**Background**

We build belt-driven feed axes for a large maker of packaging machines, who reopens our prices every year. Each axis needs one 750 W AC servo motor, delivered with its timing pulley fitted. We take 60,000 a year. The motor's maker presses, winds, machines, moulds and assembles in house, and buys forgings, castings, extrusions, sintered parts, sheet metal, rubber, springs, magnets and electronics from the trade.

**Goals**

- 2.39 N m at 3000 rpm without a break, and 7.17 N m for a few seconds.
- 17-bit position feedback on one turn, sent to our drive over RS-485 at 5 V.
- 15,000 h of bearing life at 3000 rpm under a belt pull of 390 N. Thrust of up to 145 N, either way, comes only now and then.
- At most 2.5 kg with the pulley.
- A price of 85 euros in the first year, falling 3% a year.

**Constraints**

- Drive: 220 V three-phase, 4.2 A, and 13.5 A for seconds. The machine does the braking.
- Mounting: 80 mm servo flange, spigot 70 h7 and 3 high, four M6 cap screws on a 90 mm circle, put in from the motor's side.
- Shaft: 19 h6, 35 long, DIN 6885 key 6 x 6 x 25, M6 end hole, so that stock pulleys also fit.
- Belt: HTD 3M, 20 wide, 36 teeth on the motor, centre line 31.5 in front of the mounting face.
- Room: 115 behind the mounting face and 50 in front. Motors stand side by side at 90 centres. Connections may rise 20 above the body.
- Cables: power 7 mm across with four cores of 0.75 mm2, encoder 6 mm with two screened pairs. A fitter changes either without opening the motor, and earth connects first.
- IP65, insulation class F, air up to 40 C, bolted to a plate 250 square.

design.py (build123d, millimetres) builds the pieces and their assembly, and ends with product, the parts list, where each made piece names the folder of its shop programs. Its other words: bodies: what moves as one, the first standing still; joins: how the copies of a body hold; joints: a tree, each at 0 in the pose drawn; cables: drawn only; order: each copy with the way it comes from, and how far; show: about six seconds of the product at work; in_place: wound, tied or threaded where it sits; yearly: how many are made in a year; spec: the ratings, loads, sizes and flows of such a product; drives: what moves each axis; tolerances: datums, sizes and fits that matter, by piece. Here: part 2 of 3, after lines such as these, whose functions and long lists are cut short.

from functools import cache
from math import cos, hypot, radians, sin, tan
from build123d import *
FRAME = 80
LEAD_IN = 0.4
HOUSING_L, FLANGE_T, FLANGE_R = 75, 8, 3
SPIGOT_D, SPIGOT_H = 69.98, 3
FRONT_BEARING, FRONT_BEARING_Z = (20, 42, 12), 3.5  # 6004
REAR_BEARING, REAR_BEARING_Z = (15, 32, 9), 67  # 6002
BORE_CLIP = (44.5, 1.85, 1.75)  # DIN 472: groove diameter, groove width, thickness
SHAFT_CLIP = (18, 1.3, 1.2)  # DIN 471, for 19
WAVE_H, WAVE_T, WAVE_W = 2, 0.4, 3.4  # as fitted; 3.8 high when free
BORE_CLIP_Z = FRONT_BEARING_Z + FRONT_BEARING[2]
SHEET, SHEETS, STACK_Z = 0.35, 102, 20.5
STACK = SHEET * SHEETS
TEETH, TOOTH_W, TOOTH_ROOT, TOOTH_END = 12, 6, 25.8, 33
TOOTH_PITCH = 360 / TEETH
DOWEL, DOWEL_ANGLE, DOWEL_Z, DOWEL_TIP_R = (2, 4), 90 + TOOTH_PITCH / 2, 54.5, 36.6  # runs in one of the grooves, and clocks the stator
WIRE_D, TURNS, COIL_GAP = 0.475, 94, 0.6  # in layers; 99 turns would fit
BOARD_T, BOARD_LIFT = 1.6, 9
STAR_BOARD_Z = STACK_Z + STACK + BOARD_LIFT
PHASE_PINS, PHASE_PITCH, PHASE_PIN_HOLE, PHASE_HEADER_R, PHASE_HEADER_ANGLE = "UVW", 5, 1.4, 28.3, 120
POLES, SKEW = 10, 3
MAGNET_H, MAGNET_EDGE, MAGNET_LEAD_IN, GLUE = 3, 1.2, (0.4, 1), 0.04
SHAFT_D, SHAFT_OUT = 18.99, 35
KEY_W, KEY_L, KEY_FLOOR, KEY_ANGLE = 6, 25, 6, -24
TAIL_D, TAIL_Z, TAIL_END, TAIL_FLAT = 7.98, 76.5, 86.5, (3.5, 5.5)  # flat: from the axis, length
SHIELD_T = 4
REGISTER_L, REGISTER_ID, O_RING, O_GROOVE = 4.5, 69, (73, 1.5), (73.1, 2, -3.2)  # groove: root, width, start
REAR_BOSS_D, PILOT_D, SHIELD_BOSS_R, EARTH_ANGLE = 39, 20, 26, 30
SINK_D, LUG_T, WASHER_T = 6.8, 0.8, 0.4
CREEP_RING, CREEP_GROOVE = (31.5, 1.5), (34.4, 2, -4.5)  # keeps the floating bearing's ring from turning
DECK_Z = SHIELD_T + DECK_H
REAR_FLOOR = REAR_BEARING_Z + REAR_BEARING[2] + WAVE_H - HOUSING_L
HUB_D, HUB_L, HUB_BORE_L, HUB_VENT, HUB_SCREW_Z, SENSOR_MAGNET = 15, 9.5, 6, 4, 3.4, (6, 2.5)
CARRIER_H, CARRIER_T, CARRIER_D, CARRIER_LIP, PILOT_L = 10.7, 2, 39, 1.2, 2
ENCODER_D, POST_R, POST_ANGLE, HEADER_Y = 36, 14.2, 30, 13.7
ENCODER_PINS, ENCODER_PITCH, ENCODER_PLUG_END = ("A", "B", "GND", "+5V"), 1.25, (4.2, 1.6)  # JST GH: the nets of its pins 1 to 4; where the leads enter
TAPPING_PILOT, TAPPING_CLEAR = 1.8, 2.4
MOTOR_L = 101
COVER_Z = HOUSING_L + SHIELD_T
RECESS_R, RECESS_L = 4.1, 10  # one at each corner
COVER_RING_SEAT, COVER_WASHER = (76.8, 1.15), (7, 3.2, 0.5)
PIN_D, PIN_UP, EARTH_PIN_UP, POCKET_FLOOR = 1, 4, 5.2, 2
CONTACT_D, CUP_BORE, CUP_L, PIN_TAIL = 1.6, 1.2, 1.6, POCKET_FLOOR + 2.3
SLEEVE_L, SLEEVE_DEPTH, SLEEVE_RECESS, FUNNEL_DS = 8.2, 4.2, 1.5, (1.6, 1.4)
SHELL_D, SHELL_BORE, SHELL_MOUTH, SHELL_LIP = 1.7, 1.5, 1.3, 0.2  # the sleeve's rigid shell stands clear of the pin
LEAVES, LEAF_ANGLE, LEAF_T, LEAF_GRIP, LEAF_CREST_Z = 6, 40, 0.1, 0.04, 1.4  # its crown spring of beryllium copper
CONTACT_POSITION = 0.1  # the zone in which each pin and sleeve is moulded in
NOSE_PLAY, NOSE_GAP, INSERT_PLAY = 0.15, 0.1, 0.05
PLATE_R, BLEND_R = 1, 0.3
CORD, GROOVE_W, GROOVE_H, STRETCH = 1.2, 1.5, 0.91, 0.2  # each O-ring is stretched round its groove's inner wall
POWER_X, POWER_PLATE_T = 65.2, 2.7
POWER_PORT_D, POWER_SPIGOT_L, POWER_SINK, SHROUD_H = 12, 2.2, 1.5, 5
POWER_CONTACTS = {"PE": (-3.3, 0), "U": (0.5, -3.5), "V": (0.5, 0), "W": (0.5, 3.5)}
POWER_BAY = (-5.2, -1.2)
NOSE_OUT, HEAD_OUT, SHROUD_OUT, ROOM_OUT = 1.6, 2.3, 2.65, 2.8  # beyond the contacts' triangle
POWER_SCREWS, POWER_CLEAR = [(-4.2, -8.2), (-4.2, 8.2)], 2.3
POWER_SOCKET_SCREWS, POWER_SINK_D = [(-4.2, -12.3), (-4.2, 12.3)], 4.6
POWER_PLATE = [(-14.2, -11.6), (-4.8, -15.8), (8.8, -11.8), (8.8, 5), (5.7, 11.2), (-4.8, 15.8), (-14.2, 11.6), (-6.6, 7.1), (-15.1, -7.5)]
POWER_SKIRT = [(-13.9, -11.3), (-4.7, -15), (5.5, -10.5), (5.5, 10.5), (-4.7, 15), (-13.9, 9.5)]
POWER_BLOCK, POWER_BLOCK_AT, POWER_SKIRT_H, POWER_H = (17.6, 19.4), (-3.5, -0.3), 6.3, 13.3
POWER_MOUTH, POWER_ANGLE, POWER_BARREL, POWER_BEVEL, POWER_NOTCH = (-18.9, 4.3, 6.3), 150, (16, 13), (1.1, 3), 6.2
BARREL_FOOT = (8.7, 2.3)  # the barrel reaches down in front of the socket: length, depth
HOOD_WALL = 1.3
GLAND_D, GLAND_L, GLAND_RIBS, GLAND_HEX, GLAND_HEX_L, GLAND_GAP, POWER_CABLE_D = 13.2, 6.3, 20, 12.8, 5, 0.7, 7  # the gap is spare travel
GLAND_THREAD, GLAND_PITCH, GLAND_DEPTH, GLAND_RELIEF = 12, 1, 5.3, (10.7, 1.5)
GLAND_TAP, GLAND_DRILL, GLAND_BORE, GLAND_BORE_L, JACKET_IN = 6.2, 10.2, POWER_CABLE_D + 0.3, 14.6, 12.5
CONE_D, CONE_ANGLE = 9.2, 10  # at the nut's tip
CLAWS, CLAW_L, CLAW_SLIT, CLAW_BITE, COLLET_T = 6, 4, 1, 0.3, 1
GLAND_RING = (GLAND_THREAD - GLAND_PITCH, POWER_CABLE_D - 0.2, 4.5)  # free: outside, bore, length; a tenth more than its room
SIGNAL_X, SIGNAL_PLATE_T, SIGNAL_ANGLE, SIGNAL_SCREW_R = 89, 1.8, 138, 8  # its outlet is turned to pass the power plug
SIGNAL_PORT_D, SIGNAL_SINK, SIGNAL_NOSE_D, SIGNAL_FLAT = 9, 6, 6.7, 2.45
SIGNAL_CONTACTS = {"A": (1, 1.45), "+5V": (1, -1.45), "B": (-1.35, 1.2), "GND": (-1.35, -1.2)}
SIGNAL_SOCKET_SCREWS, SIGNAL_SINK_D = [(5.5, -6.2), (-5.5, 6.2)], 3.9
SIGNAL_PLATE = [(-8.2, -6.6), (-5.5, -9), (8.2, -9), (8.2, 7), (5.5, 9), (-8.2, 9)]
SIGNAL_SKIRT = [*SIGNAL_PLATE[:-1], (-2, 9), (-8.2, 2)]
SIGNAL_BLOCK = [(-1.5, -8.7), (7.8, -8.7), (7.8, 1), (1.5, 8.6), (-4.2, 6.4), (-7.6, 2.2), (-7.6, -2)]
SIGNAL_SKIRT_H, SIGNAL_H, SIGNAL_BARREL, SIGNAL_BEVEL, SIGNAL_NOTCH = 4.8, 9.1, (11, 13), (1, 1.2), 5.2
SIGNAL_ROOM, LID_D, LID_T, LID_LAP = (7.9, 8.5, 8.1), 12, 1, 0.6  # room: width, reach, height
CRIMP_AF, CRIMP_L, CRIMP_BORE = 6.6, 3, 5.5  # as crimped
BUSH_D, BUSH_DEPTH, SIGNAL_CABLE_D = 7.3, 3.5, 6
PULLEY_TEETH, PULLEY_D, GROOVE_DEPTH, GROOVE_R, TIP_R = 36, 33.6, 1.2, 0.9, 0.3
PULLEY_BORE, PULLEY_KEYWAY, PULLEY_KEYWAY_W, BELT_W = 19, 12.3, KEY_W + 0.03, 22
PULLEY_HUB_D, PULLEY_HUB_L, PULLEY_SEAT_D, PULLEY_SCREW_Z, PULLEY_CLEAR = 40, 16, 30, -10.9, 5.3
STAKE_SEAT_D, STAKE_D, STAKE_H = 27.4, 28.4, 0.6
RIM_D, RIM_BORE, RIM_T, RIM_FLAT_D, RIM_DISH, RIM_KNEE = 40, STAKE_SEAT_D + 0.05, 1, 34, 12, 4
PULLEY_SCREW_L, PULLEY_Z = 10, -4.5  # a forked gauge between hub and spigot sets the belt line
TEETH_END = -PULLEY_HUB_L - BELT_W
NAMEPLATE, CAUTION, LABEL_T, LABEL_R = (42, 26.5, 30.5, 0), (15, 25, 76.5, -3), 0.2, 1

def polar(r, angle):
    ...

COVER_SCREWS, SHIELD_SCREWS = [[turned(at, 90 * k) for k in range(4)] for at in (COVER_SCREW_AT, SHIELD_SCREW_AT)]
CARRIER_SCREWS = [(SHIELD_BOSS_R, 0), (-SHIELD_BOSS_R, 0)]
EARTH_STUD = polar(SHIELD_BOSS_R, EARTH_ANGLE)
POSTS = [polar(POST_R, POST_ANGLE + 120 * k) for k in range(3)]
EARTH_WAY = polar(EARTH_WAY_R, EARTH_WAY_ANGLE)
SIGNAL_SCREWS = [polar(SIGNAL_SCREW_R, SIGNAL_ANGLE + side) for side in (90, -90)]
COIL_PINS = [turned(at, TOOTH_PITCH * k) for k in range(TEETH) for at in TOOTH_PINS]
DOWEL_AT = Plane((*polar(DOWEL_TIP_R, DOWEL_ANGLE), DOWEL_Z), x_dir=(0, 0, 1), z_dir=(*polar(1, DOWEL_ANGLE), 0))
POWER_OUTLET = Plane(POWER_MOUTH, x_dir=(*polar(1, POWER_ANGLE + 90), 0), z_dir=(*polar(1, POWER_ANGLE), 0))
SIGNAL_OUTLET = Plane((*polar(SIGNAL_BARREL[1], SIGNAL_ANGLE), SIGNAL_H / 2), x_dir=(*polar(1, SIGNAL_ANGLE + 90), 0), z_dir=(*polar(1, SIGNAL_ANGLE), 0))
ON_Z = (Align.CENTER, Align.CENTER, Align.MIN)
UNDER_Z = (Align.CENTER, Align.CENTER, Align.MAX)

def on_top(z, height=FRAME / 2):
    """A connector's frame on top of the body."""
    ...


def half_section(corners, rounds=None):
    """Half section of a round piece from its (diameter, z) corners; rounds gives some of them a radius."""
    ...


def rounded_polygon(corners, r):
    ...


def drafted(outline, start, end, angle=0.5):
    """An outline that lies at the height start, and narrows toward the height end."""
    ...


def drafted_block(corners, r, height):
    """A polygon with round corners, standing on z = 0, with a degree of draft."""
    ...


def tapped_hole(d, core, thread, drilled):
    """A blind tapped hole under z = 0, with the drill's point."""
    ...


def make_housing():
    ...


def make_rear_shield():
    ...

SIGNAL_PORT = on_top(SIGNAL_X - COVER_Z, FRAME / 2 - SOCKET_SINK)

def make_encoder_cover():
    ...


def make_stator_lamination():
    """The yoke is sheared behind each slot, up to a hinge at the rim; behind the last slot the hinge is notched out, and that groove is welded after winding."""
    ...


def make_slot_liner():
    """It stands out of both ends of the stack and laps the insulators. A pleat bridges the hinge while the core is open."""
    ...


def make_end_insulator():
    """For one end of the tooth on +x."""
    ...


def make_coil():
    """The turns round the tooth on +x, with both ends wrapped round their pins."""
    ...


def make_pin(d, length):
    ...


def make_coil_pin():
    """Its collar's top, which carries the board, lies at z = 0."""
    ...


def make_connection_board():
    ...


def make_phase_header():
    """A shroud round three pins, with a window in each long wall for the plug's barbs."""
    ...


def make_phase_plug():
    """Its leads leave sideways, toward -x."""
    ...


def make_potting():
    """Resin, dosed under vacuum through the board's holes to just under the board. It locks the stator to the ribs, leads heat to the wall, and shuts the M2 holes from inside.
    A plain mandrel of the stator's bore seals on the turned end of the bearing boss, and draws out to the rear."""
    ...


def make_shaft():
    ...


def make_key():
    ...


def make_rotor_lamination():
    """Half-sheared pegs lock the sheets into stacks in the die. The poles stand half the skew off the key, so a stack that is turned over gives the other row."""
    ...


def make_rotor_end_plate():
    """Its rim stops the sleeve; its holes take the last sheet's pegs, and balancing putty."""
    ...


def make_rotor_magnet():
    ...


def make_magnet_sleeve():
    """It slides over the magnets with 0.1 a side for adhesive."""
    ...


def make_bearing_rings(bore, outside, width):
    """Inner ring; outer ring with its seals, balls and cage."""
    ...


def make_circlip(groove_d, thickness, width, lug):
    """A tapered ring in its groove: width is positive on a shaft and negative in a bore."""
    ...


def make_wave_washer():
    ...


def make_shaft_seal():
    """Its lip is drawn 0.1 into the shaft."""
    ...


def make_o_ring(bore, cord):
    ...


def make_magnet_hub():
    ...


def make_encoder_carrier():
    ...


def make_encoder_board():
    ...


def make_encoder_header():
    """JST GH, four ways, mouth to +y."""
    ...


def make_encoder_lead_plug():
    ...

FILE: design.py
# Connectors

POWER_TRIANGLE = [POWER_CONTACTS[net] for net in ("PE", "U", "W")]
ROOM_TRIANGLE = [POWER_BAY, *POWER_TRIANGLE[1:]]
# Heights from each socket's face: the floors on which the pins stand, and the mouths of the plugs' sleeves
POWER_FLOOR, SIGNAL_FLOOR = -POWER_SINK, -SIGNAL_SINK
POWER_SLEEVE_Z, SIGNAL_SLEEVE_Z = (floor + NOSE_GAP + SLEEVE_RECESS for floor in (POWER_FLOOR, SIGNAL_FLOOR))
HEAD_Z, HEAD_TOP = SHROUD_H + 0.2, POWER_SLEEVE_Z + SLEEVE_L - CUP_L


@cache
def pin_blank(up):
    """A pin's outside; it stands up from the pocket's floor, z = 0, and a collar keeps it in the plastic."""
    with BuildPart() as blank:
        revolve(half_section([(0, up), (PIN_D - 0.6, up), (PIN_D, up - 0.4), (PIN_D, -0.7), (CONTACT_D, -0.7), (CONTACT_D, -1.2), (PIN_D, -1.2),
                              (PIN_D, -POCKET_FLOOR), (CONTACT_D, -POCKET_FLOOR), (CONTACT_D, -PIN_TAIL), (0, -PIN_TAIL)]))
    return blank.part


def make_contact_pin(up=PIN_UP):
    """Its tail is a solder cup."""
    blank = pin_blank(up)
    with BuildPart() as pin:
        add(blank)
        with Locations((0, 0, -PIN_TAIL)):
            Cylinder(CUP_BORE / 2, CUP_L, align=ON_Z, mode=Mode.SUBTRACT)
    return pin.part


def pin_height(net):
    """Earth makes first and breaks last."""
    return EARTH_PIN_UP if net == "PE" else PIN_UP


@cache
def sleeve_blank():
    """A sleeve's outside; a waist keeps it in the plastic."""
    low, high = SLEEVE_DEPTH + 0.6, SLEEVE_L - CUP_L - 0.8
    with BuildPart() as blank:
        revolve(half_section([(0, 0), (SHELL_D, 0), (SHELL_D, low), (PIN_D, low), (PIN_D, high), (SHELL_D, high), (SHELL_D, SLEEVE_L), (0, SLEEVE_L)]))
    return blank.part


def make_contact_sleeve():
    """Only the leaves of its crown spring touch the pin, and they follow one that is off centre. The closed shell keeps the melt off them; the mould shuts on its lip."""
    ends = SHELL_BORE - 2 * LEAF_T
    inside = [(ends, SHELL_LIP), (PIN_D - 2 * LEAF_GRIP, LEAF_CREST_Z), (ends, SLEEVE_DEPTH)]
    with BuildPart() as leaf:
        revolve(half_section([*inside, *[(d + 2 * LEAF_T, z) for d, z in inside[::-1]]]), revolution_arc=LEAF_ANGLE)
    with BuildPart() as sleeve:
        add(sleeve_blank())
        revolve(half_section([(0, 0), (SHELL_MOUTH, 0), (SHELL_MOUTH, SHELL_LIP), (SHELL_BORE, SHELL_LIP), (SHELL_BORE, SLEEVE_DEPTH), (0, SLEEVE_DEPTH)]), mode=Mode.SUBTRACT)
        with PolarLocations(0, LEAVES):
            add(leaf.part)
        with Locations((0, 0, SLEEVE_L)):
            Hole(CUP_BORE / 2, CUP_L)
    return sleeve.part


def round_triangle(corners, out):
    with BuildSketch() as outline:
        Polygon(*corners, align=None)
        offset(amount=out)
    return outline.sketch


def signal_nose_outline(grow=0.0):
    """Round, with a flat that keys it."""
    with BuildSketch() as outline:
        Circle(SIGNAL_NOSE_D / 2 + grow)
        with Locations((SIGNAL_FLAT + grow, 0)):
            Rectangle(SIGNAL_NOSE_D, SIGNAL_NOSE_D, align=(Align.MIN, Align.CENTER), mode=Mode.SUBTRACT)
        fillet(outline.vertices(), 1 + grow)
    return outline.sketch


def socket(plate, thickness, pocket, floor, contacts, screws, clear, own_screws, sink_d, body):
    """What both sockets share: their pocket with its lead-in, their pins, and the holes for the plug's screws and their own."""
    pins = {at: pin_blank(pin_height(net)) for net, at in contacts.items()}
    with BuildPart() as moulding:
        extrude(rounded_polygon(plate, PLATE_R), amount=thickness)
        fillet(moulding.edges().group_by(Axis.Z)[-1], BLEND_R)
        add(body)
        add(pocket, mode=Mode.SUBTRACT)
        chamfer(moulding.faces().sort_by(Axis.Z)[-1].inner_wires()[0].edges(), LEAD_IN)
        for at, pin in pins.items():
            with Locations((*at, thickness + floor)):
                add(pin, mode=Mode.SUBTRACT)
        with Locations(*screws):
            Hole(clear / 2)
        with Locations(*[(*at, thickness) for at in own_screws]):
            CounterSinkHole(clear / 2, sink_d / 2, counter_sink_angle=90)
    return moulding.part


def make_power_socket():
    top, underside = POWER_PLATE_T + SHROUD_H, POWER_PLATE_T + POWER_FLOOR - POCKET_FLOOR
    pocket = drafted(round_triangle(POWER_TRIANGLE, NOSE_OUT + NOSE_PLAY), top, POWER_PLATE_T + POWER_FLOOR)
    with BuildPart() as body:
        # Shroud, and a spigot whose rim stands between the solder cups and the housing
        add(drafted(round_triangle(POWER_TRIANGLE, SHROUD_OUT), POWER_PLATE_T, top))
        revolve(half_section([(0, 0), (POWER_PORT_D - 0.2, 0), (POWER_PORT_D - 0.3, -POWER_SPIGOT_L), (POWER_PORT_D - 1.9, -POWER_SPIGOT_L), (POWER_PORT_D - 2, underside), (0, underside)]))
    with BuildPart() as moulding:
        add(socket(POWER_PLATE, POWER_PLATE_T, pocket, POWER_FLOOR, POWER_CONTACTS, POWER_SCREWS, POWER_CLEAR, POWER_SOCKET_SCREWS, POWER_SINK_D, body.part))
        # O-ring grooves toward housing and hood
        with BuildSketch():
            Circle((POWER_PORT_D + STRETCH) / 2 + GROOVE_W)
            Circle((POWER_PORT_D + STRETCH) / 2, mode=Mode.SUBTRACT)
        extrude(amount=GROOVE_H, mode=Mode.SUBTRACT)
        with BuildSketch(Plane.XY.offset(POWER_PLATE_T)):
            add(round_triangle(ROOM_TRIANGLE, ROOM_OUT + GROOVE_W))
            add(round_triangle(ROOM_TRIANGLE, ROOM_OUT), mode=Mode.SUBTRACT)
        extrude(amount=-GROOVE_H, mode=Mode.SUBTRACT)
    return moulding.part


def make_hood_o_ring():
    line = round_triangle(ROOM_TRIANGLE, ROOM_OUT + CORD / 2).wire()
    with BuildPart() as ring:
        with BuildSketch(Plane(line @ 0, z_dir=line % 0)):
            Circle(CORD / 2)
        sweep(path=line)
    return ring.part


def signal_pocket():
    return drafted(signal_nose_outline(NOSE_PLAY), SIGNAL_PLATE_T, SIGNAL_PLATE_T + SIGNAL_FLOOR)


def make_signal_socket():
    with BuildPart() as cup:  # it reaches down into the cover
        Cone(SIGNAL_PORT_D / 2 - 0.16, SIGNAL_PORT_D / 2 - 0.1, SIGNAL_SINK + POCKET_FLOOR - SIGNAL_PLATE_T, align=UNDER_Z)
    with BuildPart() as moulding:
        add(socket(SIGNAL_PLATE, SIGNAL_PLATE_T, signal_pocket(), SIGNAL_FLOOR, SIGNAL_CONTACTS, SIGNAL_SCREWS, TAPPING_CLEAR, SIGNAL_SOCKET_SCREWS, SIGNAL_SINK_D, cup.part))
        # The plug's O-ring stays in this groove
        with BuildSketch(Plane.XY.offset(SIGNAL_PLATE_T)):
            Circle((SIGNAL_PORT_D + STRETCH) / 2 + GROOVE_W - 0.1)
            Circle((SIGNAL_PORT_D + STRETCH) / 2, mode=Mode.SUBTRACT)
        extrude(amount=-GROOVE_H, mode=Mode.SUBTRACT)
    return moulding.part


def contact_insert(nose, head, contacts, sleeve_z):
    """The nose has a lead-in, and a funnel in front of each sleeve."""
    sleeve = sleeve_blank()
    with BuildPart() as insert:
        add(nose)
        chamfer(insert.edges().group_by(Axis.Z)[0], LEAD_IN)
        add(head)
        with Locations(*[(*at, sleeve_z) for at in contacts.values()]):
            add(sleeve, mode=Mode.SUBTRACT)
            Cone(FUNNEL_DS[0] / 2, FUNNEL_DS[1] / 2, SLEEVE_RECESS, align=UNDER_Z, mode=Mode.SUBTRACT)
    return insert.part


def make_power_insert():
    """Its three-cornered head fits the hood one way only, as its nose fits the socket."""
    nose = drafted(round_triangle(POWER_TRIANGLE, NOSE_OUT), HEAD_Z, POWER_FLOOR + NOSE_GAP)
    return contact_insert(nose, drafted(round_triangle(POWER_TRIANGLE, HEAD_OUT), HEAD_Z, HEAD_TOP), POWER_CONTACTS, POWER_SLEEVE_Z)


def lid_outline(grow=0.0):
    width, reach, _ = SIGNAL_ROOM
    with BuildSketch() as outline:
        Circle(LID_D / 2 + grow)
        Rectangle(reach + LID_LAP + grow, width + 2 * (LID_LAP + grow), rotation=SIGNAL_ANGLE, align=(Align.MIN, Align.CENTER))
        fillet(outline.vertices(), 0.5)
    return outline.sketch


def make_signal_insert():
    """Its flange is the lid of the hood, and bears on the O-ring."""
    with BuildPart() as lid:
        extrude(lid_outline(), amount=LID_T)
        Cone(SIGNAL_NOSE_D / 2, SIGNAL_NOSE_D / 2 - 0.05, SIGNAL_SLEEVE_Z + SLEEVE_L - CUP_L, align=ON_Z)
    return contact_insert(drafted(signal_nose_outline(), 0, SIGNAL_FLOOR + NOSE_GAP), lid.part, SIGNAL_CONTACTS, SIGNAL_SLEEVE_Z)


def skirt(corners, r, height):
    """The low part of a hood, on which its screws bear."""
    with BuildPart() as block:
        add(drafted_block(corners, r, height))
        fillet(block.edges().group_by(Axis.Z)[-1], BLEND_R)
    return block.part


def barrel_section(width, height, across, down):
    """Across a plug's outlet, about the middle of its underside: drafted sides, bevelled top edges."""
    lean = (height - down) * tan(radians(1))
    with BuildSketch() as section:
        Polygon((-width / 2, 0), (width / 2, 0), (width / 2 - lean, height - down), (width / 2 - lean - across, height), (across + lean - width / 2, height), (lean - width / 2, height - down), align=None)
    return section.sketch


@cache
def power_room():
    """What the core forms in the power hood: the shroud's room, the insert's seat, the wire chamber with its bay, and the hollows round them."""
    ceiling = POWER_H - 1.5
    with BuildPart() as room:
        add(drafted(round_triangle(ROOM_TRIANGLE, ROOM_OUT), 0, HEAD_Z))
        add(drafted(round_triangle(POWER_TRIANGLE, HEAD_OUT + INSERT_PLAY), HEAD_Z, HEAD_TOP))
        add(drafted(round_triangle(POWER_TRIANGLE, HEAD_OUT - 0.5), HEAD_TOP, ceiling))
        with Locations((*POWER_BAY, 0)):
            Cone(ROOM_OUT - 0.1, ROOM_OUT - 0.22, ceiling, align=ON_Z)
        for corners in ([(-12.6, -10.4), (-7.4, -12.5), (-7.4, -7.2), (-12.6, -7.6)], [(-1.2, -12), (4.2, -9.6), (4.2, -7.7), (-1.2, -7.7)],
                        [(-11.6, 9.6), (-7, 6.4), (-7, 12.3)], [(-1.2, 12), (-1.2, 7.7), (4.2, 7.7), (4.2, 9.6)]):
            add(drafted_block(corners, 0.8, POWER_SKIRT_H - HOOD_WALL))
        with Locations((-9.9, -7.8)):
            Cone(1.2, 1, POWER_H - 2, align=ON_Z)
        with BuildSketch(Plane.XY.offset(-BARREL_FOOT[1])):
            with Locations(Pos(*POWER_MOUTH[:2]) * Rot(0, 0, POWER_ANGLE)):
                with Locations(*[(-BARREL_FOOT[0] / 2, side * 5.5) for side in (1, -1)]):
                    SlotOverall(BARREL_FOOT[0] - 2 * HOOD_WALL, 2.2)
        extrude(amount=BARREL_FOOT[1] + 1, taper=1)
    return room.part


@cache
def power_hood_moulding():
    width, length = POWER_BARREL
    with BuildPart() as hood:
        with BuildSketch():
            with Locations(POWER_BLOCK_AT):
                RectangleRounded(*POWER_BLOCK, 2)
        extrude(amount=POWER_H, taper=1)
        fillet(hood.edges().group_by(Axis.Z)[-1], 1.2)
        with BuildSketch(POWER_OUTLET):
            with Locations((0, -POWER_MOUTH[2])):
                add(barrel_section(width, POWER_H, *POWER_BEVEL))
        extrude(amount=-length)
        with BuildSketch():
            with Locations(POWER_MOUTH[:2]):
                Rectangle(BARREL_FOOT[0], width, rotation=POWER_ANGLE, align=(Align.MAX, Align.CENTER))
        extrude(amount=-BARREL_FOOT[1], taper=1)
        add(skirt(POWER_SKIRT, 1.2, POWER_SKIRT_H))
        for x, y in POWER_SCREWS:
            with BuildSketch(Plane.XY.offset(POWER_SKIRT_H)):
                with Locations((x, 1.5 * y)):
                    SlotCenterToCenter(abs(y), POWER_NOTCH, rotation=90)
            extrude(amount=POWER_H, taper=-1, mode=Mode.SUBTRACT)
        with Locations(*POWER_SCREWS):
            Hole(POWER_CLEAR / 2)
        add(power_room(), mode=Mode.SUBTRACT)
        add(power_bore(), mode=Mode.SUBTRACT)
    return hood.part


def power_bore():
    """As moulded, with stock for the tap's drill."""
    seat = GLAND_THREAD - GLAND_PITCH - 0.4
    with BuildPart() as bore:
        with Locations(POWER_OUTLET):
            Cone(GLAND_BORE / 2, GLAND_BORE / 2 + 0.15, GLAND_BORE_L, align=UNDER_Z)
            Cone(seat / 2 - 0.1, seat / 2, GLAND_DRILL - 0.2, align=UNDER_Z)
    return bore.part


def make_power_hood():
    with BuildPart() as hood:
        add(power_hood_moulding())
        with Locations(POWER_OUTLET):
            add(tapped_hole(GLAND_THREAD, GLAND_THREAD - GLAND_PITCH, GLAND_TAP, GLAND_DRILL), mode=Mode.SUBTRACT)
    return hood.part


def cone_d(z):
    """The cone between nut and claws, from the nut's tip outward."""
    return CONE_D - 2 * z * tan(radians(CONE_ANGLE))


THROAT_Z = (CONE_D - GLAND_BORE) / 2 / tan(radians(CONE_ANGLE)) - GLAND_DEPTH


@cache
def gland_moulding():
    top = GLAND_L + GLAND_HEX_L
    with BuildPart() as nut:
        Cylinder(GLAND_THREAD / 2, GLAND_DEPTH, align=UNDER_Z)
        Cone(GLAND_D / 2 - 0.05, GLAND_D / 2 + 0.05, GLAND_L, align=ON_Z)
        with PolarLocations(GLAND_D / 2, GLAND_RIBS):
            Cone(0.55, 0.65, GLAND_L, align=ON_Z)
        with BuildSketch(Plane.XY.offset(GLAND_L)):
            RegularPolygon(GLAND_HEX / 2, 6, major_radius=False)
        extrude(amount=GLAND_HEX_L, taper=1)
        revolve(half_section([(12, top), (16, top - 1.2), (16, top + 1), (12, top + 1)]), mode=Mode.SUBTRACT)
        revolve(half_section([(0, -GLAND_DEPTH), (CONE_D, -GLAND_DEPTH), (GLAND_BORE, THROAT_Z), (GLAND_BORE + 0.25, top), (0, top)]), mode=Mode.SUBTRACT)
    return nut.part


def make_gland_nut():
    root, width = GLAND_RELIEF
    with BuildPart() as nut:
        add(gland_moulding())
        # The thread is cut after moulding, and needs this relief
        revolve(half_section([(root, 0), (root, -width), (GLAND_D, -width), (GLAND_D, 0)]), mode=Mode.SUBTRACT)
    return nut.part


COLLET_BORE = [(POWER_CABLE_D + 0.2, -COLLET_T), (POWER_CABLE_D, CLAW_L - 1.2), (POWER_CABLE_D - 2 * CLAW_BITE, CLAW_L - 1)]


def make_gland_collet():
    """Its claws stand on z = 0, with their teeth in the cable's jacket; a pull on the cable draws them further into the nut's cone."""
    outside, bite = GLAND_RING[0] - 0.2, COLLET_BORE[-1][0]
    with BuildPart() as collet:
        revolve(half_section([(outside, -COLLET_T), (outside, 0), (cone_d(-GLAND_GAP), 0), (cone_d(CLAW_L - GLAND_GAP), CLAW_L),
                              (bite + 0.4, CLAW_L), (bite, CLAW_L - 0.4), *COLLET_BORE[::-1]]))
        with PolarLocations(0, CLAWS // 2):
            with Locations(Plane.YZ):
                with Locations((0, 0, -outside / 2)):
                    Wedge(CLAW_SLIT, CLAW_L, outside, -0.05, 0, CLAW_SLIT + 0.05, outside, align=(Align.CENTER, Align.MIN, Align.MIN), mode=Mode.SUBTRACT)
    return collet.part


def make_gland_ring():
    """At its free size."""
    return make_washer(*GLAND_RING)


def signal_room():
    """The lid's step, and the room for the cores and the cable's crimp ring."""
    width, reach, height = SIGNAL_ROOM
    with BuildSketch() as outline:
        Circle(width / 2)
        Rectangle(reach, width, rotation=SIGNAL_ANGLE, align=(Align.MIN, Align.CENTER))
    with BuildPart() as room:
        extrude(lid_outline(INSERT_PLAY), amount=LID_T)
        add(drafted(outline.sketch, LID_T, height))
    return room.part


def signal_bore():
    """The bush's seat, and a shoulder that the cable passes and its crimp ring doesn't."""
    with BuildPart() as bore:
        with Locations(SIGNAL_OUTLET):
            Cone(BUSH_D / 2 - 0.04, BUSH_D / 2, BUSH_DEPTH, align=UNDER_Z)
            Cone(SIGNAL_CABLE_D / 2 + 0.05, SIGNAL_CABLE_D / 2 + 0.1, SIGNAL_BARREL[1] - SIGNAL_ROOM[1] + 0.5, align=UNDER_Z)
    return bore.part


def make_signal_hood():
    width, length = SIGNAL_BARREL
    with BuildPart() as hood:
        add(drafted_block(SIGNAL_BLOCK, 2, SIGNAL_H))
        fillet(hood.edges().group_by(Axis.Z)[-1], 1.2)
        with BuildSketch(SIGNAL_OUTLET):
            with Locations((0, -SIGNAL_H / 2)):
                add(barrel_section(width, SIGNAL_H, *SIGNAL_BEVEL))
        extrude(amount=3 - length)
        add(skirt(SIGNAL_SKIRT, PLATE_R, SIGNAL_SKIRT_H))
        for side in (90, -90):
            with BuildSketch(Plane.XY.offset(SIGNAL_SKIRT_H)):
                with Locations(polar(SIGNAL_SCREW_R + 2, SIGNAL_ANGLE + side)):
                    SlotCenterToCenter(4, SIGNAL_NOTCH, rotation=SIGNAL_ANGLE + side)
            extrude(amount=SIGNAL_H, taper=-1, mode=Mode.SUBTRACT)
        with Locations(*SIGNAL_SCREWS):
            Hole(TAPPING_CLEAR / 2)
        add(signal_room(), mode=Mode.SUBTRACT)
        add(signal_bore(), mode=Mode.SUBTRACT)
    return hood.part

def make_cable_bush():
    """Seal and bend relief, at its free size: bore and cable squeeze its wall by a quarter."""
    bore, seat = SIGNAL_CABLE_D, BUSH_D + 0.4
    with BuildPart() as bush:
        revolve(half_section([(bore, -BUSH_DEPTH), (BUSH_D - 0.3, -BUSH_DEPTH), (seat, 0.6 - BUSH_DEPTH), (seat, 0), (8.6, 0), (7.4, 6), (bore, 6)]))
    return bush.part


def make_crimp_ring():
    """Crimped on jacket and screen. It takes pull against the hood's shoulder, and twist between ceiling and lid."""
    with BuildPart() as ring:
        with BuildSketch():
            RegularPolygon(CRIMP_AF / 2, 6, major_radius=False)
            Circle(CRIMP_BORE / 2, mode=Mode.SUBTRACT)
        extrude(amount=-CRIMP_L)
    return ring.part


def make_washer(outside, bore, thickness):
    with BuildPart() as washer:
        Cylinder(outside / 2, thickness, align=ON_Z)
        Hole(bore / 2)
    return washer.part


def make_earth_lug():
    with BuildPart() as lug:
        with BuildSketch():
            Circle(3)
            Rectangle(8.5, 3, align=(Align.MIN, Align.CENTER))
            Circle(1.6, mode=Mode.SUBTRACT)
        extrude(amount=LUG_T)
        with BuildSketch(Plane.YZ.offset(4.5)):
            with Locations((0, 1.7)):
                Circle(1.6)
                Circle(0.85, mode=Mode.SUBTRACT)
        extrude(amount=4)
    return lug.part


def make_toothed_washer():
    with BuildPart() as washer:
        with BuildSketch():
            Circle(3)
            Circle(1.6, mode=Mode.SUBTRACT)
            with PolarLocations(3, 9):
                Rectangle(1.4, 0.7, mode=Mode.SUBTRACT)
        extrude(amount=WASHER_T)
    return washer.part


# Pulley. Its toothed core is cut from pulley bar and bonded into the hub, as a hob can't run out there

@cache
def pulley_teeth():
    with BuildPart() as bar:
        with BuildSketch(Plane.XY.offset(TEETH_END)):
            Circle(PULLEY_D / 2)
            with PolarLocations(PULLEY_D / 2 - GROOVE_DEPTH + 2, PULLEY_TEETH):
                SlotOverall(4, 2 * GROOVE_R, mode=Mode.SUBTRACT)
        extrude(amount=BELT_W)
        fillet([e for e in bar.edges().filter_by(Axis.Z) if hypot(e.center().X, e.center().Y) > PULLEY_D / 2 - 0.01], TIP_R)
    return bar.part


CORE_END = TEETH_END - RIM_T - STAKE_H
CORE_SEAT = [(PULLEY_SEAT_D - 0.6, 0), (PULLEY_SEAT_D - GLUE, -0.8), (PULLEY_SEAT_D - GLUE, -PULLEY_HUB_L)]
CORE_BORE = [(PULLEY_BORE + 0.4, 0), (PULLEY_BORE, -0.2), (PULLEY_BORE, CORE_END + 0.3), (PULLEY_BORE + 0.6, CORE_END)]
STAKED_END = [(STAKE_D - 0.6, CORE_END), (STAKE_D, CORE_END + 0.3), (STAKE_D, CORE_END + STAKE_H), (STAKE_SEAT_D, CORE_END + STAKE_H)]


def pulley_core(end):
    """end: the rim of the outer face, before or after it is staked over the flange."""
    with BuildPart() as core:
        add(pulley_teeth())
        Hole(PULLEY_BORE / 2 + 1)
        revolve(half_section([*CORE_SEAT[::-1], *CORE_BORE, *end, (STAKE_SEAT_D, -PULLEY_HUB_L)]))
        Box(PULLEY_KEYWAY, PULLEY_KEYWAY_W, 100, align=(Align.MIN, Align.CENTER, Align.CENTER), mode=Mode.SUBTRACT)
        with Locations((0, 0, PULLEY_SCREW_Z)):
            for turn in ((0, 90, 0), (90, 0, 0)):
                Cylinder(PULLEY_CLEAR / 2, RIM_D, rotation=turn, mode=Mode.SUBTRACT)
    return core.part


def make_pulley_core():
    return pulley_core(STAKED_END)


def make_pulley_hub():
    with BuildPart() as hub:
        Cylinder(PULLEY_HUB_D / 2, PULLEY_HUB_L, align=UNDER_Z)
        Hole(PULLEY_SEAT_D / 2)
        chamfer(hub.edges().filter_by(GeomType.CIRCLE), 0.3)
        with Locations((0, 0, PULLEY_SCREW_Z)):
            for turn in ((0, 90, 0), (90, 0, 0)):
                Cylinder(2.5, 2 * PULLEY_HUB_D, rotation=turn, mode=Mode.SUBTRACT)
    return hub.part


def rim_face(lift, reach=RIM_D):
    """The flange's face toward the belt, or one that lies lift further out, as (diameter, z)."""
    knee = RIM_FLAT_D - 2 * lift * tan(radians(RIM_DISH / 2))
    return [(knee, lift), (reach, lift + (reach - knee) / 2 * tan(radians(RIM_DISH)))]


def make_pulley_flange():
    with BuildPart() as flange:
        revolve(half_section([(RIM_BORE, 0), *rim_face(0), *rim_face(RIM_T)[::-1], (RIM_BORE, RIM_T)], {1: RIM_KNEE, 4: RIM_KNEE - RIM_T}))
    return flange.part


def label(length, height):
    with BuildPart() as film:
        with BuildSketch():
            RectangleRounded(length, height, LABEL_R)
        extrude(amount=LABEL_T)
    return film.part


def make_nameplate():
    return label(*NAMEPLATE[:2])


def make_caution_label():
    return label(*CAUTION[:2])


# Screws

def make_socket_screw(d, length, head, key, depth):
    """head: its corners as (diameter, z), from the shank up to the top."""
    top = head[-1][1]
    with BuildPart() as screw:
        revolve(half_section([(0, -length), (0.76 * d, -length), (d, 0.12 * d - length), *head, (0, top)]))
        with BuildSketch(Plane.XY.offset(top)):
            RegularPolygon(key / 2, 6, major_radius=False)
        extrude(amount=-depth, mode=Mode.SUBTRACT)
    return screw.part


def make_cap_screw(d, length, head_d, key):
    return make_socket_screw(d, length, [(d, 0), (head_d, 0), (head_d, 0.9 * d), (head_d - 0.16 * d, d)], key, 0.55 * d)


def make_set_screw(d, length, key):
    return make_socket_screw(d, length, [(d, 0)], key, 0.39 * length)


def make_countersunk_tapping_screw(d, length, head_d):
    with BuildPart() as screw:
        revolve(half_section([(0, -length), (0.6 * d, -length), (d, 0.4 * d - length), (d, (d - head_d) / 2), (head_d, 0), (0, 0)]))
        for turn in (0, 90):
            Box(0.5 * head_d, 0.2 * d, 0.4 * d, rotation=(0, 0, turn), align=UNDER_Z, mode=Mode.SUBTRACT)
    return screw.part


def make_pan_screw(d, length, head_d, head_h, tip=0.76):
    with BuildPart() as screw:
        revolve(half_section([(0, -length), (tip * d, -length), (d, (1 - tip) * d * (0.5 if tip > 0.5 else 1) - length), (d, 0), (head_d, 0), (head_d, head_h), (0, head_h)], {5: 0.55 * head_h}))
        with Locations((0, 0, head_h)):
            for turn in (0, 90):
                Box(0.5 * head_d, 0.2 * d, 0.55 * head_h, rotation=(0, 0, turn), align=UNDER_Z, mode=Mode.SUBTRACT)
    return screw.part


MOTOR = Location(Plane((0, 0, FRAME / 2), x_dir=(0, 1, 0), z_dir=(1, 0, 0)))
FLIP = Rot(180, 0, 0)
STATOR = MOTOR * Pos(0, 0, STACK_Z) * Rot(0, 0, TOOTH_PITCH / 2)
ROTOR = MOTOR * Rot(0, 0, KEY_ANGLE)
ROWS = [ROTOR * Pos(0, 0, STACK_Z + STACK / 2) * side for side in (FLIP, Location())]  # back to back
PHASE_HEADER = MOTOR * Rot(0, 0, PHASE_HEADER_ANGLE) * Pos(PHASE_HEADER_R, 0, STAR_BOARD_Z + BOARD_T)
PULLEY = ROTOR * Pos(0, 0, PULLEY_Z)
HUB = ROTOR * Pos(0, 0, TAIL_END - HUB_BORE_L)
SHIELD = MOTOR * Pos(0, 0, HOUSING_L)
LUG = SHIELD * Pos(*EARTH_STUD, DECK_Z) * Rot(0, 0, EARTH_ANGLE + 100)
CARRIER = SHIELD * Pos(0, 0, DECK_Z)
HEADER = CARRIER * Pos(0, HEADER_Y, CARRIER_H + BOARD_T)
POWER_SOCKET = MOTOR * Location(on_top(POWER_X))
POWER_FACE = POWER_SOCKET * Pos(0, 0, POWER_PLATE_T)
SIGNAL_SOCKET = MOTOR * Pos(0, 0, COVER_Z) * Location(SIGNAL_PORT)
SIGNAL_FACE = SIGNAL_SOCKET * Pos(0, 0, SIGNAL_PLATE_T)
POWER_EXIT, SIGNAL_EXIT = POWER_FACE * Location(POWER_OUTLET), SIGNAL_FACE * Location(SIGNAL_OUTLET)
CRIMP = SIGNAL_EXIT * Pos(0, 0, SIGNAL_ROOM[1] - SIGNAL_BARREL[1] - 0.06)

if __name__ == "__main__":
    stator_lamination, rotor_lamination, rotor_magnet, end_plate = make_stator_lamination(), make_rotor_lamination(), make_rotor_magnet(), make_rotor_end_plate()
    insulator, liner, coil, coil_pin = make_end_insulator(), make_slot_liner(), make_coil(), make_coil_pin()
    front_inner, front_outer = make_bearing_rings(*FRONT_BEARING)
    rear_inner, rear_outer = make_bearing_rings(*REAR_BEARING)
    contact_pin, contact_sleeve = make_contact_pin(), make_contact_sleeve()
    body_ring, signal_ring, cover_washer = make_o_ring(*O_RING), make_o_ring(SIGNAL_PORT_D, CORD), make_washer(*COVER_WASHER)
    shield_screw = make_socket_screw(3, 12, [(3, -1.86), (6.72, 0)], 2, 1.3)
    cover_screw, carrier_screw = make_cap_screw(3, 25, 5.5, 2.5), make_pan_screw(3, 8, 5.6, 2.4)
    power_screw, signal_screw, board_screw = make_pan_screw(2, 12, 4, 1.6), make_pan_screw(2.2, 13, 4.2, 1.8, 0.2), make_pan_screw(2.2, 6.5, 4.2, 1.8, 0.2)
    power_socket_screw, signal_socket_screw = make_socket_screw(2, 6, [(2, -1.24), (4.48, 0)], 1.3, 0.8), make_countersunk_tapping_screw(2.2, 6.5, 3.8)
    teeth = [STATOR * Rot(0, 0, TOOTH_PITCH * k) for k in range(TEETH)]
    pins = [*[POWER_FACE * Pos(*at, POWER_FLOOR) for at in POWER_CONTACTS.values()], *[SIGNAL_FACE * Pos(*at, SIGNAL_FLOOR) for at in SIGNAL_CONTACTS.values()]]

    assembly = Compound(children=[
        MOTOR * make_housing(),  # Housing-1
        MOTOR * Pos(0, 0, FRONT_BEARING_Z) * front_outer,  # Front bearing outer ring-1
        MOTOR * Pos(0, 0, BORE_CLIP_Z) * make_circlip(BORE_CLIP[0], BORE_CLIP[2], -4.1, 5.4),  # Bore circlip-1
        MOTOR * Pos(0, 0, -SPIGOT_H) * make_shaft_seal(),  # Shaft seal-1
        *[STATOR * Pos(0, 0, SHEET * k) * stator_lamination for k in range(SHEETS)],  # Stator lamination
        MOTOR * Location(DOWEL_AT) * make_pin(*DOWEL),  # Stator dowel-1
        *[tooth * Rot(0, 0, TOOTH_PITCH / 2) * liner for tooth in teeth],  # Slot liner
        *[tooth * end * insulator for end in (FLIP, Pos(0, 0, STACK)) for tooth in teeth],  # End insulator
        *[tooth * Pos(0, 0, STACK / 2) * coil for tooth in teeth],  # Coil
        *[STATOR * Pos(*at, STACK + BOARD_LIFT) * coil_pin for at in COIL_PINS],  # Coil pin
        MOTOR * make_potting(),  # Potting-1
        MOTOR * Pos(0, 0, STAR_BOARD_Z) * make_connection_board(),  # Connection board-1
        PHASE_HEADER * make_phase_header(),  # Phase header-1
        PHASE_HEADER * make_phase_plug(),  # Phase lead plug-1
        ROTOR * make_shaft(),  # Shaft-1
        *[row * Pos(0, 0, STACK / 2) * end_plate for row in ROWS],  # Rotor end plate
        *[row * Pos(0, 0, SHEET * k) * rotor_lamination for row in ROWS for k in range(SHEETS // 2)],  # Rotor lamination
        *[row * Rot(0, 0, SKEW / 2 + 360 / POLES * k) * rotor_magnet for row in ROWS for k in range(POLES)],  # Rotor magnet
        ROTOR * Pos(0, 0, STACK_Z) * make_magnet_sleeve(),  # Magnet sleeve-1
        ROTOR * Pos(0, 0, FRONT_BEARING_Z) * front_inner,  # Front bearing inner ring-1
        ROTOR * Pos(0, 0, FRONT_BEARING_Z - SHAFT_CLIP[2]) * make_circlip(SHAFT_CLIP[0], SHAFT_CLIP[2], 2.5, 3.8),  # Shaft circlip-1
        ROTOR * Pos(0, 0, REAR_BEARING_Z) * rear_inner,  # Rear bearing inner ring-1
        MOTOR * Pos(0, 0, REAR_BEARING_Z) * rear_outer,  # Rear bearing outer ring-1
        SHIELD * Pos(0, 0, REAR_FLOOR - WAVE_H) * make_wave_washer(),  # Wave washer-1
        SHIELD * make_rear_shield(),  # Rear shield-1
        SHIELD * Pos(0, 0, O_GROOVE[2] + O_GROOVE[1] / 2) * body_ring,  # Shield O-ring-1
        SHIELD * Pos(0, 0, CREEP_GROOVE[2] + CREEP_GROOVE[1] / 2) * make_o_ring(*CREEP_RING),  # Bearing O-ring-1
        *[SHIELD * Pos(*at, SHIELD_T - 0.04) * shield_screw for at in SHIELD_SCREWS],  # Shield screw
        LUG * make_earth_lug(),  # Earth lug-1
        LUG * Pos(0, 0, LUG_T) * make_toothed_washer(),  # Earth washer-1
        LUG * Pos(0, 0, LUG_T + WASHER_T) * make_pan_screw(3, 6, 5.6, 2.4),  # Earth screw-1
        HUB * make_magnet_hub(),  # Magnet hub-1
        HUB * Pos(0, 0, HUB_L - SENSOR_MAGNET[1]) * make_pin(*SENSOR_MAGNET),  # Encoder magnet-1
        HUB * Pos(TAIL_FLAT[0] + 4, 0, HUB_SCREW_Z) * Rot(0, 90, 0) * make_set_screw(3, 4, 1.5),  # Hub set screw-1
        CARRIER * make_encoder_carrier(),  # Encoder carrier-1
        *[CARRIER * Pos(*at, CARRIER_T) * carrier_screw for at in CARRIER_SCREWS],  # Carrier screw
        CARRIER * Pos(0, 0, CARRIER_H) * make_encoder_board(),  # Encoder board-1
        *[CARRIER * Pos(*at, CARRIER_H + BOARD_T) * board_screw for at in POSTS],  # Board screw
        HEADER * make_encoder_header(),  # Encoder header-1
        HEADER * make_encoder_lead_plug(),  # Encoder lead plug-1
        MOTOR * Pos(0, 0, COVER_Z + COVER_RING_SEAT[1] / 2) * body_ring,  # Cover O-ring-1
        MOTOR * Pos(0, 0, COVER_Z) * make_encoder_cover(),  # Encoder cover-1
        *[MOTOR * Pos(*at, MOTOR_L - RECESS_L) * cover_washer for at in COVER_SCREWS],  # Cover washer
        *[MOTOR * Pos(*at, MOTOR_L - RECESS_L + COVER_WASHER[2]) * cover_screw for at in COVER_SCREWS],  # Cover screw
        POWER_SOCKET * make_power_socket(),  # Power socket-1
        *[POWER_FACE * Pos(*at, -0.06) * power_socket_screw for at in POWER_SOCKET_SCREWS],  # Power socket screw
        POWER_SOCKET * Pos(0, 0, GROOVE_H / 2) * make_o_ring(POWER_PORT_D, CORD),  # Port O-ring-1
        POWER_FACE * Pos(0, 0, -GROOVE_H / 2) * make_hood_o_ring(),  # Hood O-ring-1
        POWER_FACE * make_power_hood(),  # Power hood-1
        POWER_FACE * make_power_insert(),  # Power insert-1
        POWER_EXIT * Pos(0, 0, -GLAND_DRILL - 0.3) * make_gland_ring(),  # Gland ring-1
        POWER_EXIT * Pos(0, 0, -GLAND_DEPTH) * make_gland_collet(),  # Gland collet-1
        POWER_EXIT * Pos(0, 0, GLAND_GAP) * make_gland_nut(),  # Gland nut-1
        *[POWER_FACE * Pos(*at, POWER_SKIRT_H) * power_screw for at in POWER_SCREWS],  # Power plug screw
        SIGNAL_SOCKET * make_signal_socket(),  # Signal socket-1
        *[SIGNAL_FACE * Pos(*at, -0.05) * signal_socket_screw for at in SIGNAL_SOCKET_SCREWS],  # Signal socket screw
        *[place * Pos(0, 0, -GROOVE_H / 2) * signal_ring for place in (SIGNAL_SOCKET, SIGNAL_FACE)],  # Signal O-ring
        SIGNAL_FACE * make_signal_hood(),  # Signal hood-1
        SIGNAL_FACE * make_signal_insert(),  # Signal insert-1
        SIGNAL_EXIT * make_cable_bush(),  # Cable bush-1
        CRIMP * make_crimp_ring(),  # Crimp ring-1
        *[SIGNAL_FACE * Pos(*at, SIGNAL_SKIRT_H) * signal_screw for at in SIGNAL_SCREWS],  # Signal plug screw
        pins[0] * make_contact_pin(EARTH_PIN_UP),  # Earth pin-1
        *[place * contact_pin for place in pins[1:]],  # Contact pin
        *[place * Pos(0, 0, NOSE_GAP + SLEEVE_RECESS) * contact_sleeve for place in pins],  # Contact sleeve
        ROTOR * make_key(),  # Key-1
        PULLEY * make_pulley_core(),  # Pulley core-1
        PULLEY * make_pulley_hub(),  # Pulley hub-1
        PULLEY * Pos(0, 0, TEETH_END) * FLIP * make_pulley_flange(),  # Pulley flange-1
        PULLEY * Pos(0, -SHAFT_D / 2 - PULLEY_SCREW_L, PULLEY_SCREW_Z) * Rot(90, 0, 0) * make_set_screw(5, PULLEY_SCREW_L, 2.5),  # Pulley screw-1
        PULLEY * Pos(KEY_FLOOR + KEY_W + 8, 0, PULLEY_SCREW_Z) * Rot(0, 90, 0) * make_set_screw(5, 8, 2.5),  # Key set screw-1
        Pos(NAMEPLATE[2], -FRAME / 2, FRAME / 2 + NAMEPLATE[3]) * Rot(90, 0, 0) * make_nameplate(),  # Nameplate-1
        Pos(CAUTION[2], -FRAME / 2, FRAME / 2 + CAUTION[3]) * Rot(90, 0, 0) * make_caution_label(),  # Caution label-1
    ])


def world(place, *point):
    return [round(v, 2) for v in (place * Pos(*point)).position]


def heading(place, *way):
    return [round(v, 3) for v in (place * Pos(*way)).position - place.position]


def cable(d, finish, *stations):
    """stations: (place, point, direction or None), all on the frame."""
    return {"d": d, "finish": finish, "through": [["frame", world(place, *point), *([heading(place, *way)] if way else [])] for place, point, way in stations]}


def copies(name, count, first=1):
    return [f"{name}-{k}" for k in range(first, first + count)]


def put(names, way, travel):
    return [{"put": [name], "from": way, "travel": travel} for name in names]


def moulded_round(body):
    return {"group": body[:-2].lower(), "steps": [{"put": MOULDED_IN[body]}, *put([body], ABOVE, 12)]}  # it is injected round its contacts


def contact_positions(contacts, z, d):
    return {"features": [{"at": [*at, round(z, 2)], "d": d, "position": CONTACT_POSITION} for at in contacts.values()]}


def made(folder, material, finish, **more):
    return {"folder": folder, "material": material, "finish": finish, **more}


def bought(name, finish, material, grams, **more):
    return {"bought": name, "finish": finish, "material": material, "grams": grams, **more}


TABLE = Location()
FRONT, REAR, ABOVE, BELOW, NEAR = [-1, 0, 0], [1, 0, 0], [0, 0, 1], [0, 0, -1], [0, -1, 0]
POWER_RUN = [(17, 20, 93.5), (-3, 28, 99.5), (-24, 35, 105.5), (-40, 38, 108.2), (-57, 41, 107.3), (-72, 43, 102.2), (-92, 45, 90)]
SIGNAL_RUN = [(51, 27, 86), (36, 31, 86), (14, 36, 85), (-10, 42, 82), (-34, 46, 75), (-58, 49, 66), (-94, 52, 51)]
INWARD, OUTWARD, DOWN = (0, 0, -1), (0, 0, 1), (0, -1, 0)
# Leads and cores, net by net: power in 0.75 mm2 (the short phase leads in 0.5 mm2 PTFE), signals in 0.08 mm2
LEAD_D, SIGNAL_LEAD_D = 1.5, 0.8
COLOURS = {"PE": "#9fb52a", "U": "red", "V": "white", "W": "black", "+5V": "red", "GND": "black", "A": "blue", "B": "white"}
CORE_PLACES = {"PE": (-0.9, -0.9), "U": (0.9, -0.9), "V": (0.9, 0.9), "W": (-0.9, 0.9)}  # in the power cable
CORE_RUNS = {"PE": [(-6.2, -0.8, 7.3), (-4.8, -0.3, 9.2)], "U": [(-6.2, -2.7, 7), (-3.6, -1.8, 8.8), (-1, -2.8, 9.8)],
             "V": [(-6.4, -2.2, 9.2), (-3.6, -0.9, 10.9), (-0.9, -0.2, 10.4)], "W": [(-6.5, -0.3, 9.6), (-3.8, 0.9, 10.9), (-0.9, 2.7, 10.4)]}  # in the hood
# The earth lead passes between two phases and through the shield; the encoder's leads lie in a loop that lets the cover come off
EARTH_RUN = [(1.2, 35.6, 63.4), (1.75, 35.3, 66), (2.5, 33, 70), (5, 28.5, 73.5), (*EARTH_WAY, HOUSING_L + DECK_Z - 2), (8.8, 25.2, HOUSING_L + DECK_Z + 1.6), (12.4, 24, HOUSING_L + DECK_Z + 3.4)]
LOOP_R, LOOP_ANGLES, LEAD_PLUG_Z = 25.5, range(65, -241, -38), HOUSING_L + DECK_Z + CARRIER_H + BOARD_T + ENCODER_PLUG_END[1]
PHASE_RUN_R, PHASE_RUN_Z = 21.8, STAR_BOARD_Z + BOARD_T + 2.6
STATOR_SHEETS, ROTOR_SHEETS = copies("Stator lamination", SHEETS), copies("Rotor lamination", SHEETS)
COILS, LINERS, MAGNETS = copies("Coil", TEETH), copies("Slot liner", TEETH), copies("Rotor magnet", 2 * POLES)
INSULATORS, ROTOR_STACKS = copies("End insulator", 2 * TEETH), {"front stack": ROTOR_SHEETS[:SHEETS // 2], "rear stack": ROTOR_SHEETS[SHEETS // 2:]}
MOULDED_IN = {"Power socket-1": ["Earth pin-1", *copies("Contact pin", 3)], "Signal socket-1": copies("Contact pin", 4, 4),
              "Power insert-1": copies("Contact sleeve", 4), "Signal insert-1": copies("Contact sleeve", 4, 5)}
MOULDED, STEEL_SHEET, SILVER = "PBT-GF30 V0", "electrical steel M270-35A", "#9fa3aa paint"

product = {
    "name": "750 W AC servo motor, 80 mm flange, with timing pulley",
    "yearly": 60000,
    "pieces": {
        "Housing": made("housing", "aluminium A380", SILVER),
        "Rear shield": made("rear_shield", "aluminium A380", SILVER),
        "Encoder cover": made("encoder_cover", MOULDED, "black plastic"),
        "Stator lamination": made("stator_lamination", STEEL_SHEET, "steel"),
        "End insulator": made("end_insulator", MOULDED, "black plastic"),
        "Connection board": made("connection_board", "FR4", "green plastic"),
        "Shaft": made("shaft", "steel C45", "steel"),
        "Rotor lamination": made("rotor_lamination", STEEL_SHEET, "steel"),
        "Rotor end plate": made("rotor_end_plate", "aluminium 5052-H32", "aluminium"),
        "Magnet sleeve": made("magnet_sleeve", "stainless steel 304", "stainless steel"),
        "Magnet hub": made("magnet_hub", "aluminium 6061-T6", "aluminium"),
        "Encoder carrier": made("encoder_carrier", MOULDED, "black plastic"),
        "Encoder board": made("encoder_board", "FR4", "green plastic"),
        "Power socket": made("power_socket", MOULDED, "black plastic"),
        "Power hood": made("power_hood", MOULDED, "black plastic",
                           threads=[{"male": False, "d": GLAND_THREAD, "pitch": GLAND_PITCH, "from": list(POWER_MOUTH), "to": world(Location(POWER_OUTLET), 0, 0, -GLAND_TAP)}]),
        "Power insert": made("power_insert", MOULDED, "black plastic"),
        "Gland nut": made("gland_nut", MOULDED, "black plastic",
                          threads=[{"male": True, "d": GLAND_THREAD, "pitch": GLAND_PITCH, "from": [0, 0, -GLAND_RELIEF[1]], "to": [0, 0, -GLAND_DEPTH]}]),
        "Gland collet": made("gland_collet", "PA6", "black plastic"),
        "Signal socket": made("signal_socket", MOULDED, "black plastic"),
        "Signal hood": made("signal_hood", MOULDED, "black plastic"),
        "Signal insert": made("signal_insert", MOULDED, "black plastic"),
        "Pulley core": made("pulley_core", "aluminium 6061-T6", "aluminium", set=True),
        "Pulley hub": made("pulley_hub", "aluminium 6061-T6", "aluminium"),
        "Pulley flange": made("pulley_flange", "aluminium 5052-H32", "aluminium"),
        "Nameplate": made("nameplate", "PET", "#d6d6d2 plastic"),
        "Caution label": made("caution_label", "PET", "white plastic"),
        "Coil": bought(f"enamelled copper wire {WIRE_D} mm, class H, {TURNS} turns", "copper", "copper", 16),
        "Slot liner": bought("slot liner, aramid paper 0.25 mm, class H", "#eadfc0 plastic", "aramid paper", 0.3),
        "Stator dowel": {"bought": "ISO2338 2x4"},
        "Coil pin": bought("tinned solder pin 1 x 8 with collar and knurled foot", "tin", "brass C260", 0.05),
        "Potting": bought("two-part epoxy potting resin, class F", "clear", "epoxy", 74),
        "Rotor magnet": bought("NdFeB N48SH arc magnet 12.3 x 3 x 17.85, nickel plated", "nickel", "NdFeB", 4),
        "Encoder magnet": {"bought": "MAGNET 6x2.5"},  # magnetised across its diameter
        "Front bearing inner ring": {"bought": "BEARING 6004"},  # both bearings are sealed (2RS) and greased for life
        "Front bearing outer ring": {"bought": "BEARING 6004"},
        "Rear bearing inner ring": {"bought": "BEARING 6002"},
        "Rear bearing outer ring": {"bought": "BEARING 6002"},
        "Bore circlip": bought("circlip DIN 472 42 x 1.75", "blackened steel", "spring steel", 5.4, flexible=True),
        "Shaft circlip": bought("circlip DIN 471 19 x 1.2", "blackened steel", "spring steel", 1.2, flexible=True),
        "Wave washer": bought("wave washer for a bore of 32, 0.4 thick, 3.8 high when free, 89 N at 2", "blackened steel", "spring steel", 1, flexible=True),
        "Shaft seal": bought("radial shaft seal 19 x 30 x 5 NBR", "black rubber", "rubber NBR", 3),
        "Shield O-ring": {"bought": "ORING 73x1.5"},
        "Cover O-ring": {"bought": "ORING 73x1.5"},
        "Port O-ring": {"bought": "ORING 12x1.2"},
        "Hood O-ring": bought("O-ring of NBR, cord 1.2, bore 11.8, stretched into a three-cornered groove", "black rubber", "rubber NBR", 0.06),
        "Bearing O-ring": {"bought": "ORING 31.5x1.5"},
        "Signal O-ring": {"bought": "ORING 9x1.2"},
        "Encoder header": bought("JST GH connector, 4 ways, 105 C, header SM04B-GHS-TB", "white plastic", "PA6", 0.2),
        "Encoder lead plug": bought("JST GH connector, 4 ways, 105 C, plug GHR-04V-S", "white plastic", "PA6", 0.1),
        "Phase header": bought("keyed wire-to-board connector, 3 ways at 5 mm, 250 V 10 A, 125 C, upright header", "white plastic", "PA6", 0.6),  # the 13.5 A peak lasts seconds
        "Phase lead plug": bought("keyed wire-to-board connector, 3 ways at 5 mm, 250 V 10 A, 125 C, plug with side outlet", "white plastic", "PA6", 0.8),
        "Contact pin": bought("gold-plated pin contact 1 mm with solder cup, 10 A", "gold", "brass C260", 0.07),
        "Earth pin": bought("gold-plated pin contact 1 mm with solder cup, 10 A, long, for protective earth", "gold", "brass C260", 0.08),
        "Contact sleeve": bought("gold-plated socket contact for a 1 mm pin, with crown spring and solder cup, 10 A", "gold", "phosphor bronze", 0.08),
        "Gland ring": bought("gland sealing ring 11 x 6.8 x 4.5", "black rubber", "rubber NBR", 0.3),
        "Cable bush": bought("sealing and bend-relief sleeve for 6 mm cable", "black rubber", "rubber NBR", 0.25),
        "Crimp ring": bought("crimp ferrule for 6 mm screened cable, strain relief", "tin", "brass C260", 0.35),
        "Earth lug": bought("ring terminal M3 for 0.75 mm2, earth", "tin", "copper", 0.4),
        "Earth washer": bought("toothed lock washer DIN 6797 A, M3", "zinc steel", "spring steel", 0.05),
        "Key": bought("parallel key DIN 6885 6 x 6 x 25, one end round", "steel", "steel C45", 6.9),
        # All screws in metal are set with thread locker
        "Shield screw": {"bought": "ISO10642 M3x12"},
        "Cover screw": {"bought": "ISO4762 M3x25"},
        "Cover washer": {"bought": "ISO7089 M3"},
        "Earth screw": {"bought": "ISO7045 M3x6"},  # the deck is masked against paint
        "Carrier screw": {"bought": "ISO7045 M3x8"},
        "Board screw": {"bought": "TAPPING 2.2x6.5"},
        "Hub set screw": {"bought": "ISO4026 M3x4"},
        "Power socket screw": {"bought": "ISO10642 M2x6"},
        "Signal socket screw": bought("countersunk thread-forming screw for plastics 2.2 x 6.5", "zinc steel", "steel", 0.18,
                                      threads=[{"male": True, "d": 2.2, "pitch": -1, "from": [0, 0, -0.8], "to": [0, 0, -6.5]}]),
        "Power plug screw": {"bought": "ISO7045 M2x12", "finish": "blackened steel"},
        "Signal plug screw": {"bought": "TAPPING 2.2x13", "finish": "blackened steel"},
        "Pulley screw": {"bought": "ISO4026 M5x10"},
        "Key set screw": {"bought": "ISO4026 M5x8"},
    },
    "bodies": {
        "frame": ["Housing-1"],
        "rotor": ["Shaft-1", *ROTOR_SHEETS, *MAGNETS, *copies("Rotor end plate", 2), "Magnet sleeve-1", "Front bearing inner ring-1", "Rear bearing inner ring-1", "Shaft circlip-1",
                  "Magnet hub-1", "Encoder magnet-1", "Hub set screw-1", "Key-1", "Pulley core-1", "Pulley hub-1", "Pulley flange-1", "Pulley screw-1", "Key set screw-1"],
    },
    "joins": [
        ["Front bearing outer ring-1", "Housing-1", "glue"], ["Bore circlip-1", "Housing-1", "snap"], ["Shaft seal-1", "Housing-1", "press"],
        ["Rear bearing outer ring-1", "Bearing O-ring-1", "press"],  # only the rubber's friction holds it, and it can slide
        *[[a, b, "weld"] for a, b in zip(STATOR_SHEETS, STATOR_SHEETS[1:])],  # a laser seam behind each tooth, and one that shuts the ring
        *[[sheet, "Housing-1", "press"] for sheet in (STATOR_SHEETS[0], STATOR_SHEETS[-1])],  # the welded stack is shrunk in at 180 C over its whole length
        ["Stator dowel-1", "Housing-1", "press"],
        *[[coil, insulator, "tie"] for coil, insulator in zip(COILS, INSULATORS[TEETH:])],  # wound round the tooth and both its insulators
        *[[pin, other, how] for k, pin in enumerate(copies("Coil pin", 2 * TEETH))
          for other, how in ((INSULATORS[TEETH + k // 2], "press"), (COILS[k // 2], "solder"), ("Connection board-1", "solder"))],
        ["Phase header-1", "Connection board-1", "solder"], ["Phase lead plug-1", "Phase header-1", "snap"],
        *[[a, b, "press"] for stack in ROTOR_STACKS.values() for a, b in zip(stack, stack[1:])],  # by their pegs
        *[["Potting-1", name, "glue"] for name in ("Housing-1", "Coil-1")],  # it bonds to all coils, liners and insulators
        *[[name, "Shaft-1", "press"] for name in (*ROTOR_SHEETS, *copies("Rotor end plate", 2), "Front bearing inner ring-1", "Rear bearing inner ring-1", "Key-1")],
        *[[magnet, f"Rotor end plate-{k // POLES + 1}", "glue"] for k, magnet in enumerate(MAGNETS)],  # each is bonded along its row of laminations too
        *[["Magnet sleeve-1", magnet, "glue"] for magnet in MAGNETS],
        ["Shaft circlip-1", "Shaft-1", "snap"], ["Encoder magnet-1", "Magnet hub-1", "glue"], ["Encoder header-1", "Encoder board-1", "solder"],
        ["Encoder lead plug-1", "Encoder header-1", "press"],  # held by the connector's own latch
        *[[body, name, "overmould"] for body, names in MOULDED_IN.items() for name in names],
        ["Power insert-1", "Power hood-1", "glue"], ["Signal insert-1", "Signal hood-1", "glue"], ["Cable bush-1", "Signal hood-1", "press"],
        ["Pulley hub-1", "Pulley core-1", "glue"], ["Pulley core-1", "Pulley flange-1", "stake"],
        ["Nameplate-1", "Housing-1", "glue"], *[["Caution label-1", name, "glue"] for name in ("Housing-1", "Rear shield-1", "Encoder cover-1")],
    ],
    "joints": [{"name": "shaft", "type": "hinge", "on": "frame", "moves": "rotor", "at": world(MOTOR, 0, 0, FRONT_BEARING_Z), "axis": REAR}],
    "drives": [{"joint": "shaft", "by": ["Coil-1", "Rotor magnet-1"], "rated": 2.39, "peak": 7.17, "speed": 3000 * 6, "brake": False}],
